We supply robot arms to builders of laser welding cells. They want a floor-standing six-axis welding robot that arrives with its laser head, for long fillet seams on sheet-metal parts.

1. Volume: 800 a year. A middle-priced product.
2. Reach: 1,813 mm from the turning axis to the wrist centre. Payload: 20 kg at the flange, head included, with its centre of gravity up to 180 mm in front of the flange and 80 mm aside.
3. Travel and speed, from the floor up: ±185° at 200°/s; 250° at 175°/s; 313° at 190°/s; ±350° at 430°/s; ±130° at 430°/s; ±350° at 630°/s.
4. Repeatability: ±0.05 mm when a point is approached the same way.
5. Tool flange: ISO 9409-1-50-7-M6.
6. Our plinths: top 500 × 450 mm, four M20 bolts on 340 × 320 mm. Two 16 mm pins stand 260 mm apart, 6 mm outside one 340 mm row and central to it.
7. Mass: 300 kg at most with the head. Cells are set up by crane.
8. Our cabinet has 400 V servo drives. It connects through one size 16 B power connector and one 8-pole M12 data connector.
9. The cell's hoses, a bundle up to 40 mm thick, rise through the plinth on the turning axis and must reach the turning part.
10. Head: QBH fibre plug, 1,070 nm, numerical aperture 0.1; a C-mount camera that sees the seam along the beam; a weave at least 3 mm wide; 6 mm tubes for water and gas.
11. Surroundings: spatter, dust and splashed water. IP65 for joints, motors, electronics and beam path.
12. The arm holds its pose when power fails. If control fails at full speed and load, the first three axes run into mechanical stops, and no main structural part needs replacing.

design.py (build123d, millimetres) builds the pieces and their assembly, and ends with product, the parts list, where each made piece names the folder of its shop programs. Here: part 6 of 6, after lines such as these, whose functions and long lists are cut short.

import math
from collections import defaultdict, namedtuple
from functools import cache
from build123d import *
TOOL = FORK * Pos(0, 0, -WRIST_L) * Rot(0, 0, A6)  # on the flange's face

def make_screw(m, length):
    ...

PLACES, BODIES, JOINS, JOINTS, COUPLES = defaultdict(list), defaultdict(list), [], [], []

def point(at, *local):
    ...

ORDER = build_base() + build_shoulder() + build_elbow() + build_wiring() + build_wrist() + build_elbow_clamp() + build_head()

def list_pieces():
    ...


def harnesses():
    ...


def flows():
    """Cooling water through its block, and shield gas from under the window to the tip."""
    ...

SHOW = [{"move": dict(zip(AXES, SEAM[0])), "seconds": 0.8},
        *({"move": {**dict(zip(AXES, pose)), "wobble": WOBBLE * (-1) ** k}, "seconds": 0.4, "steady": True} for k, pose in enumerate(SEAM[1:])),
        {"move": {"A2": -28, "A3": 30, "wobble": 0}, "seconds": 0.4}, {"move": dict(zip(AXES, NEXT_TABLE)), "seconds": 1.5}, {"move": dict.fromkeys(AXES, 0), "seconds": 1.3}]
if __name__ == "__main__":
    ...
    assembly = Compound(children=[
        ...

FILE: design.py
        *[at * make_screw(6, 16) for at in PLACES["Screw M6x16"]],  # Screw M6x16
        *[at * make_screw(6, 25) for at in PLACES["Screw M6x25"]],  # Screw M6x25
        *[at * make_screw(6, 35) for at in PLACES["Screw M6x35"]],  # Screw M6x35
        *[at * make_screw(6, 50) for at in PLACES["Screw M6x50"]],  # Screw M6x50
        PLACES["Screw M6x65"][0] * make_screw(6, 65),  # Screw M6x65-1
        *[at * make_screw(8, 16) for at in PLACES["Screw M8x16"]],  # Screw M8x16
        *[at * make_screw(8, 25) for at in PLACES["Screw M8x25"]],  # Screw M8x25
        *[at * make_screw(8, 35) for at in PLACES["Screw M8x35"]],  # Screw M8x35
        *[at * make_screw(8, 55) for at in PLACES["Screw M8x55"]],  # Screw M8x55
        PLACES["Screw M8x100"][0] * make_screw(8, 100),  # Screw M8x100-1
        *[at * make_screw(10, 40) for at in PLACES["Screw M10x40"]],  # Screw M10x40
        PLACES["Screw M12x45"][0] * make_screw(12, 45),  # Screw M12x45-1
    ])

    product = {
        "name": "Six-axis welding robot with laser head",
        "yearly": 800,
        "pieces": list_pieces(),
        "bodies": BODIES,
        "joins": JOINS,
        "joints": JOINTS,
        "couples": COUPLES,
        "followers": [{"joint": "stop finger", "between": ["Stop finger-1", "Stop pad-1", "Stop pad-2"], "pushed": True}],
        "drives": [
            {"joint": "A1", "by": ["Motor 1 stator-1", "Motor 1 rotor-1"], "rated": 940, "peak": 2400, "speed": 200, "brake": True},
            {"joint": "A2", "by": ["Motor 2 stator-1", "Motor 2 rotor-1"], "rated": 1170, "peak": 2900, "speed": 175, "brake": True},
            {"joint": "A3", "by": ["Motor 3 stator-1", "Motor 3 rotor-1"], "rated": 560, "peak": 1400, "speed": 190, "brake": True},
            {"joint": "A4", "by": ["Wrist motor stator-1", "Wrist motor rotor-1"], "rated": 76, "peak": 216, "speed": 430, "brake": True},
            {"joint": "A5", "by": ["Wrist motor stator-2", "Wrist motor rotor-2"], "rated": 82, "peak": 178, "speed": 430, "brake": True, "with": "A4"},
            {"joint": "A6", "by": ["Motor 6 stator-1", "Motor 6 rotor-1"], "rated": 21, "peak": 44, "speed": 630, "brake": True, "with": "A4"},  # it turns with A5 too
            {"joint": "wobble", "by": ["Scanner case-1", "Scanner rotor-1"], "rated": 0.008, "peak": 0.04, "speed": 2000}],
        "tools": [{"on": "Tool flange-1", "at": point(TOOL), "payload_kg": 20}],
        "harnesses": harnesses(),
        "order": ORDER,
        "show": SHOW,
        "stands": False,
        "mounted": ["Base-1"],
        "spec": {"grams": 255000, "volts": 400, "mates": [["Tool flange-1", "PCD 50"]], "flows": flows()},  # 250 kg, and 5 kg for the head and its bracket
    }
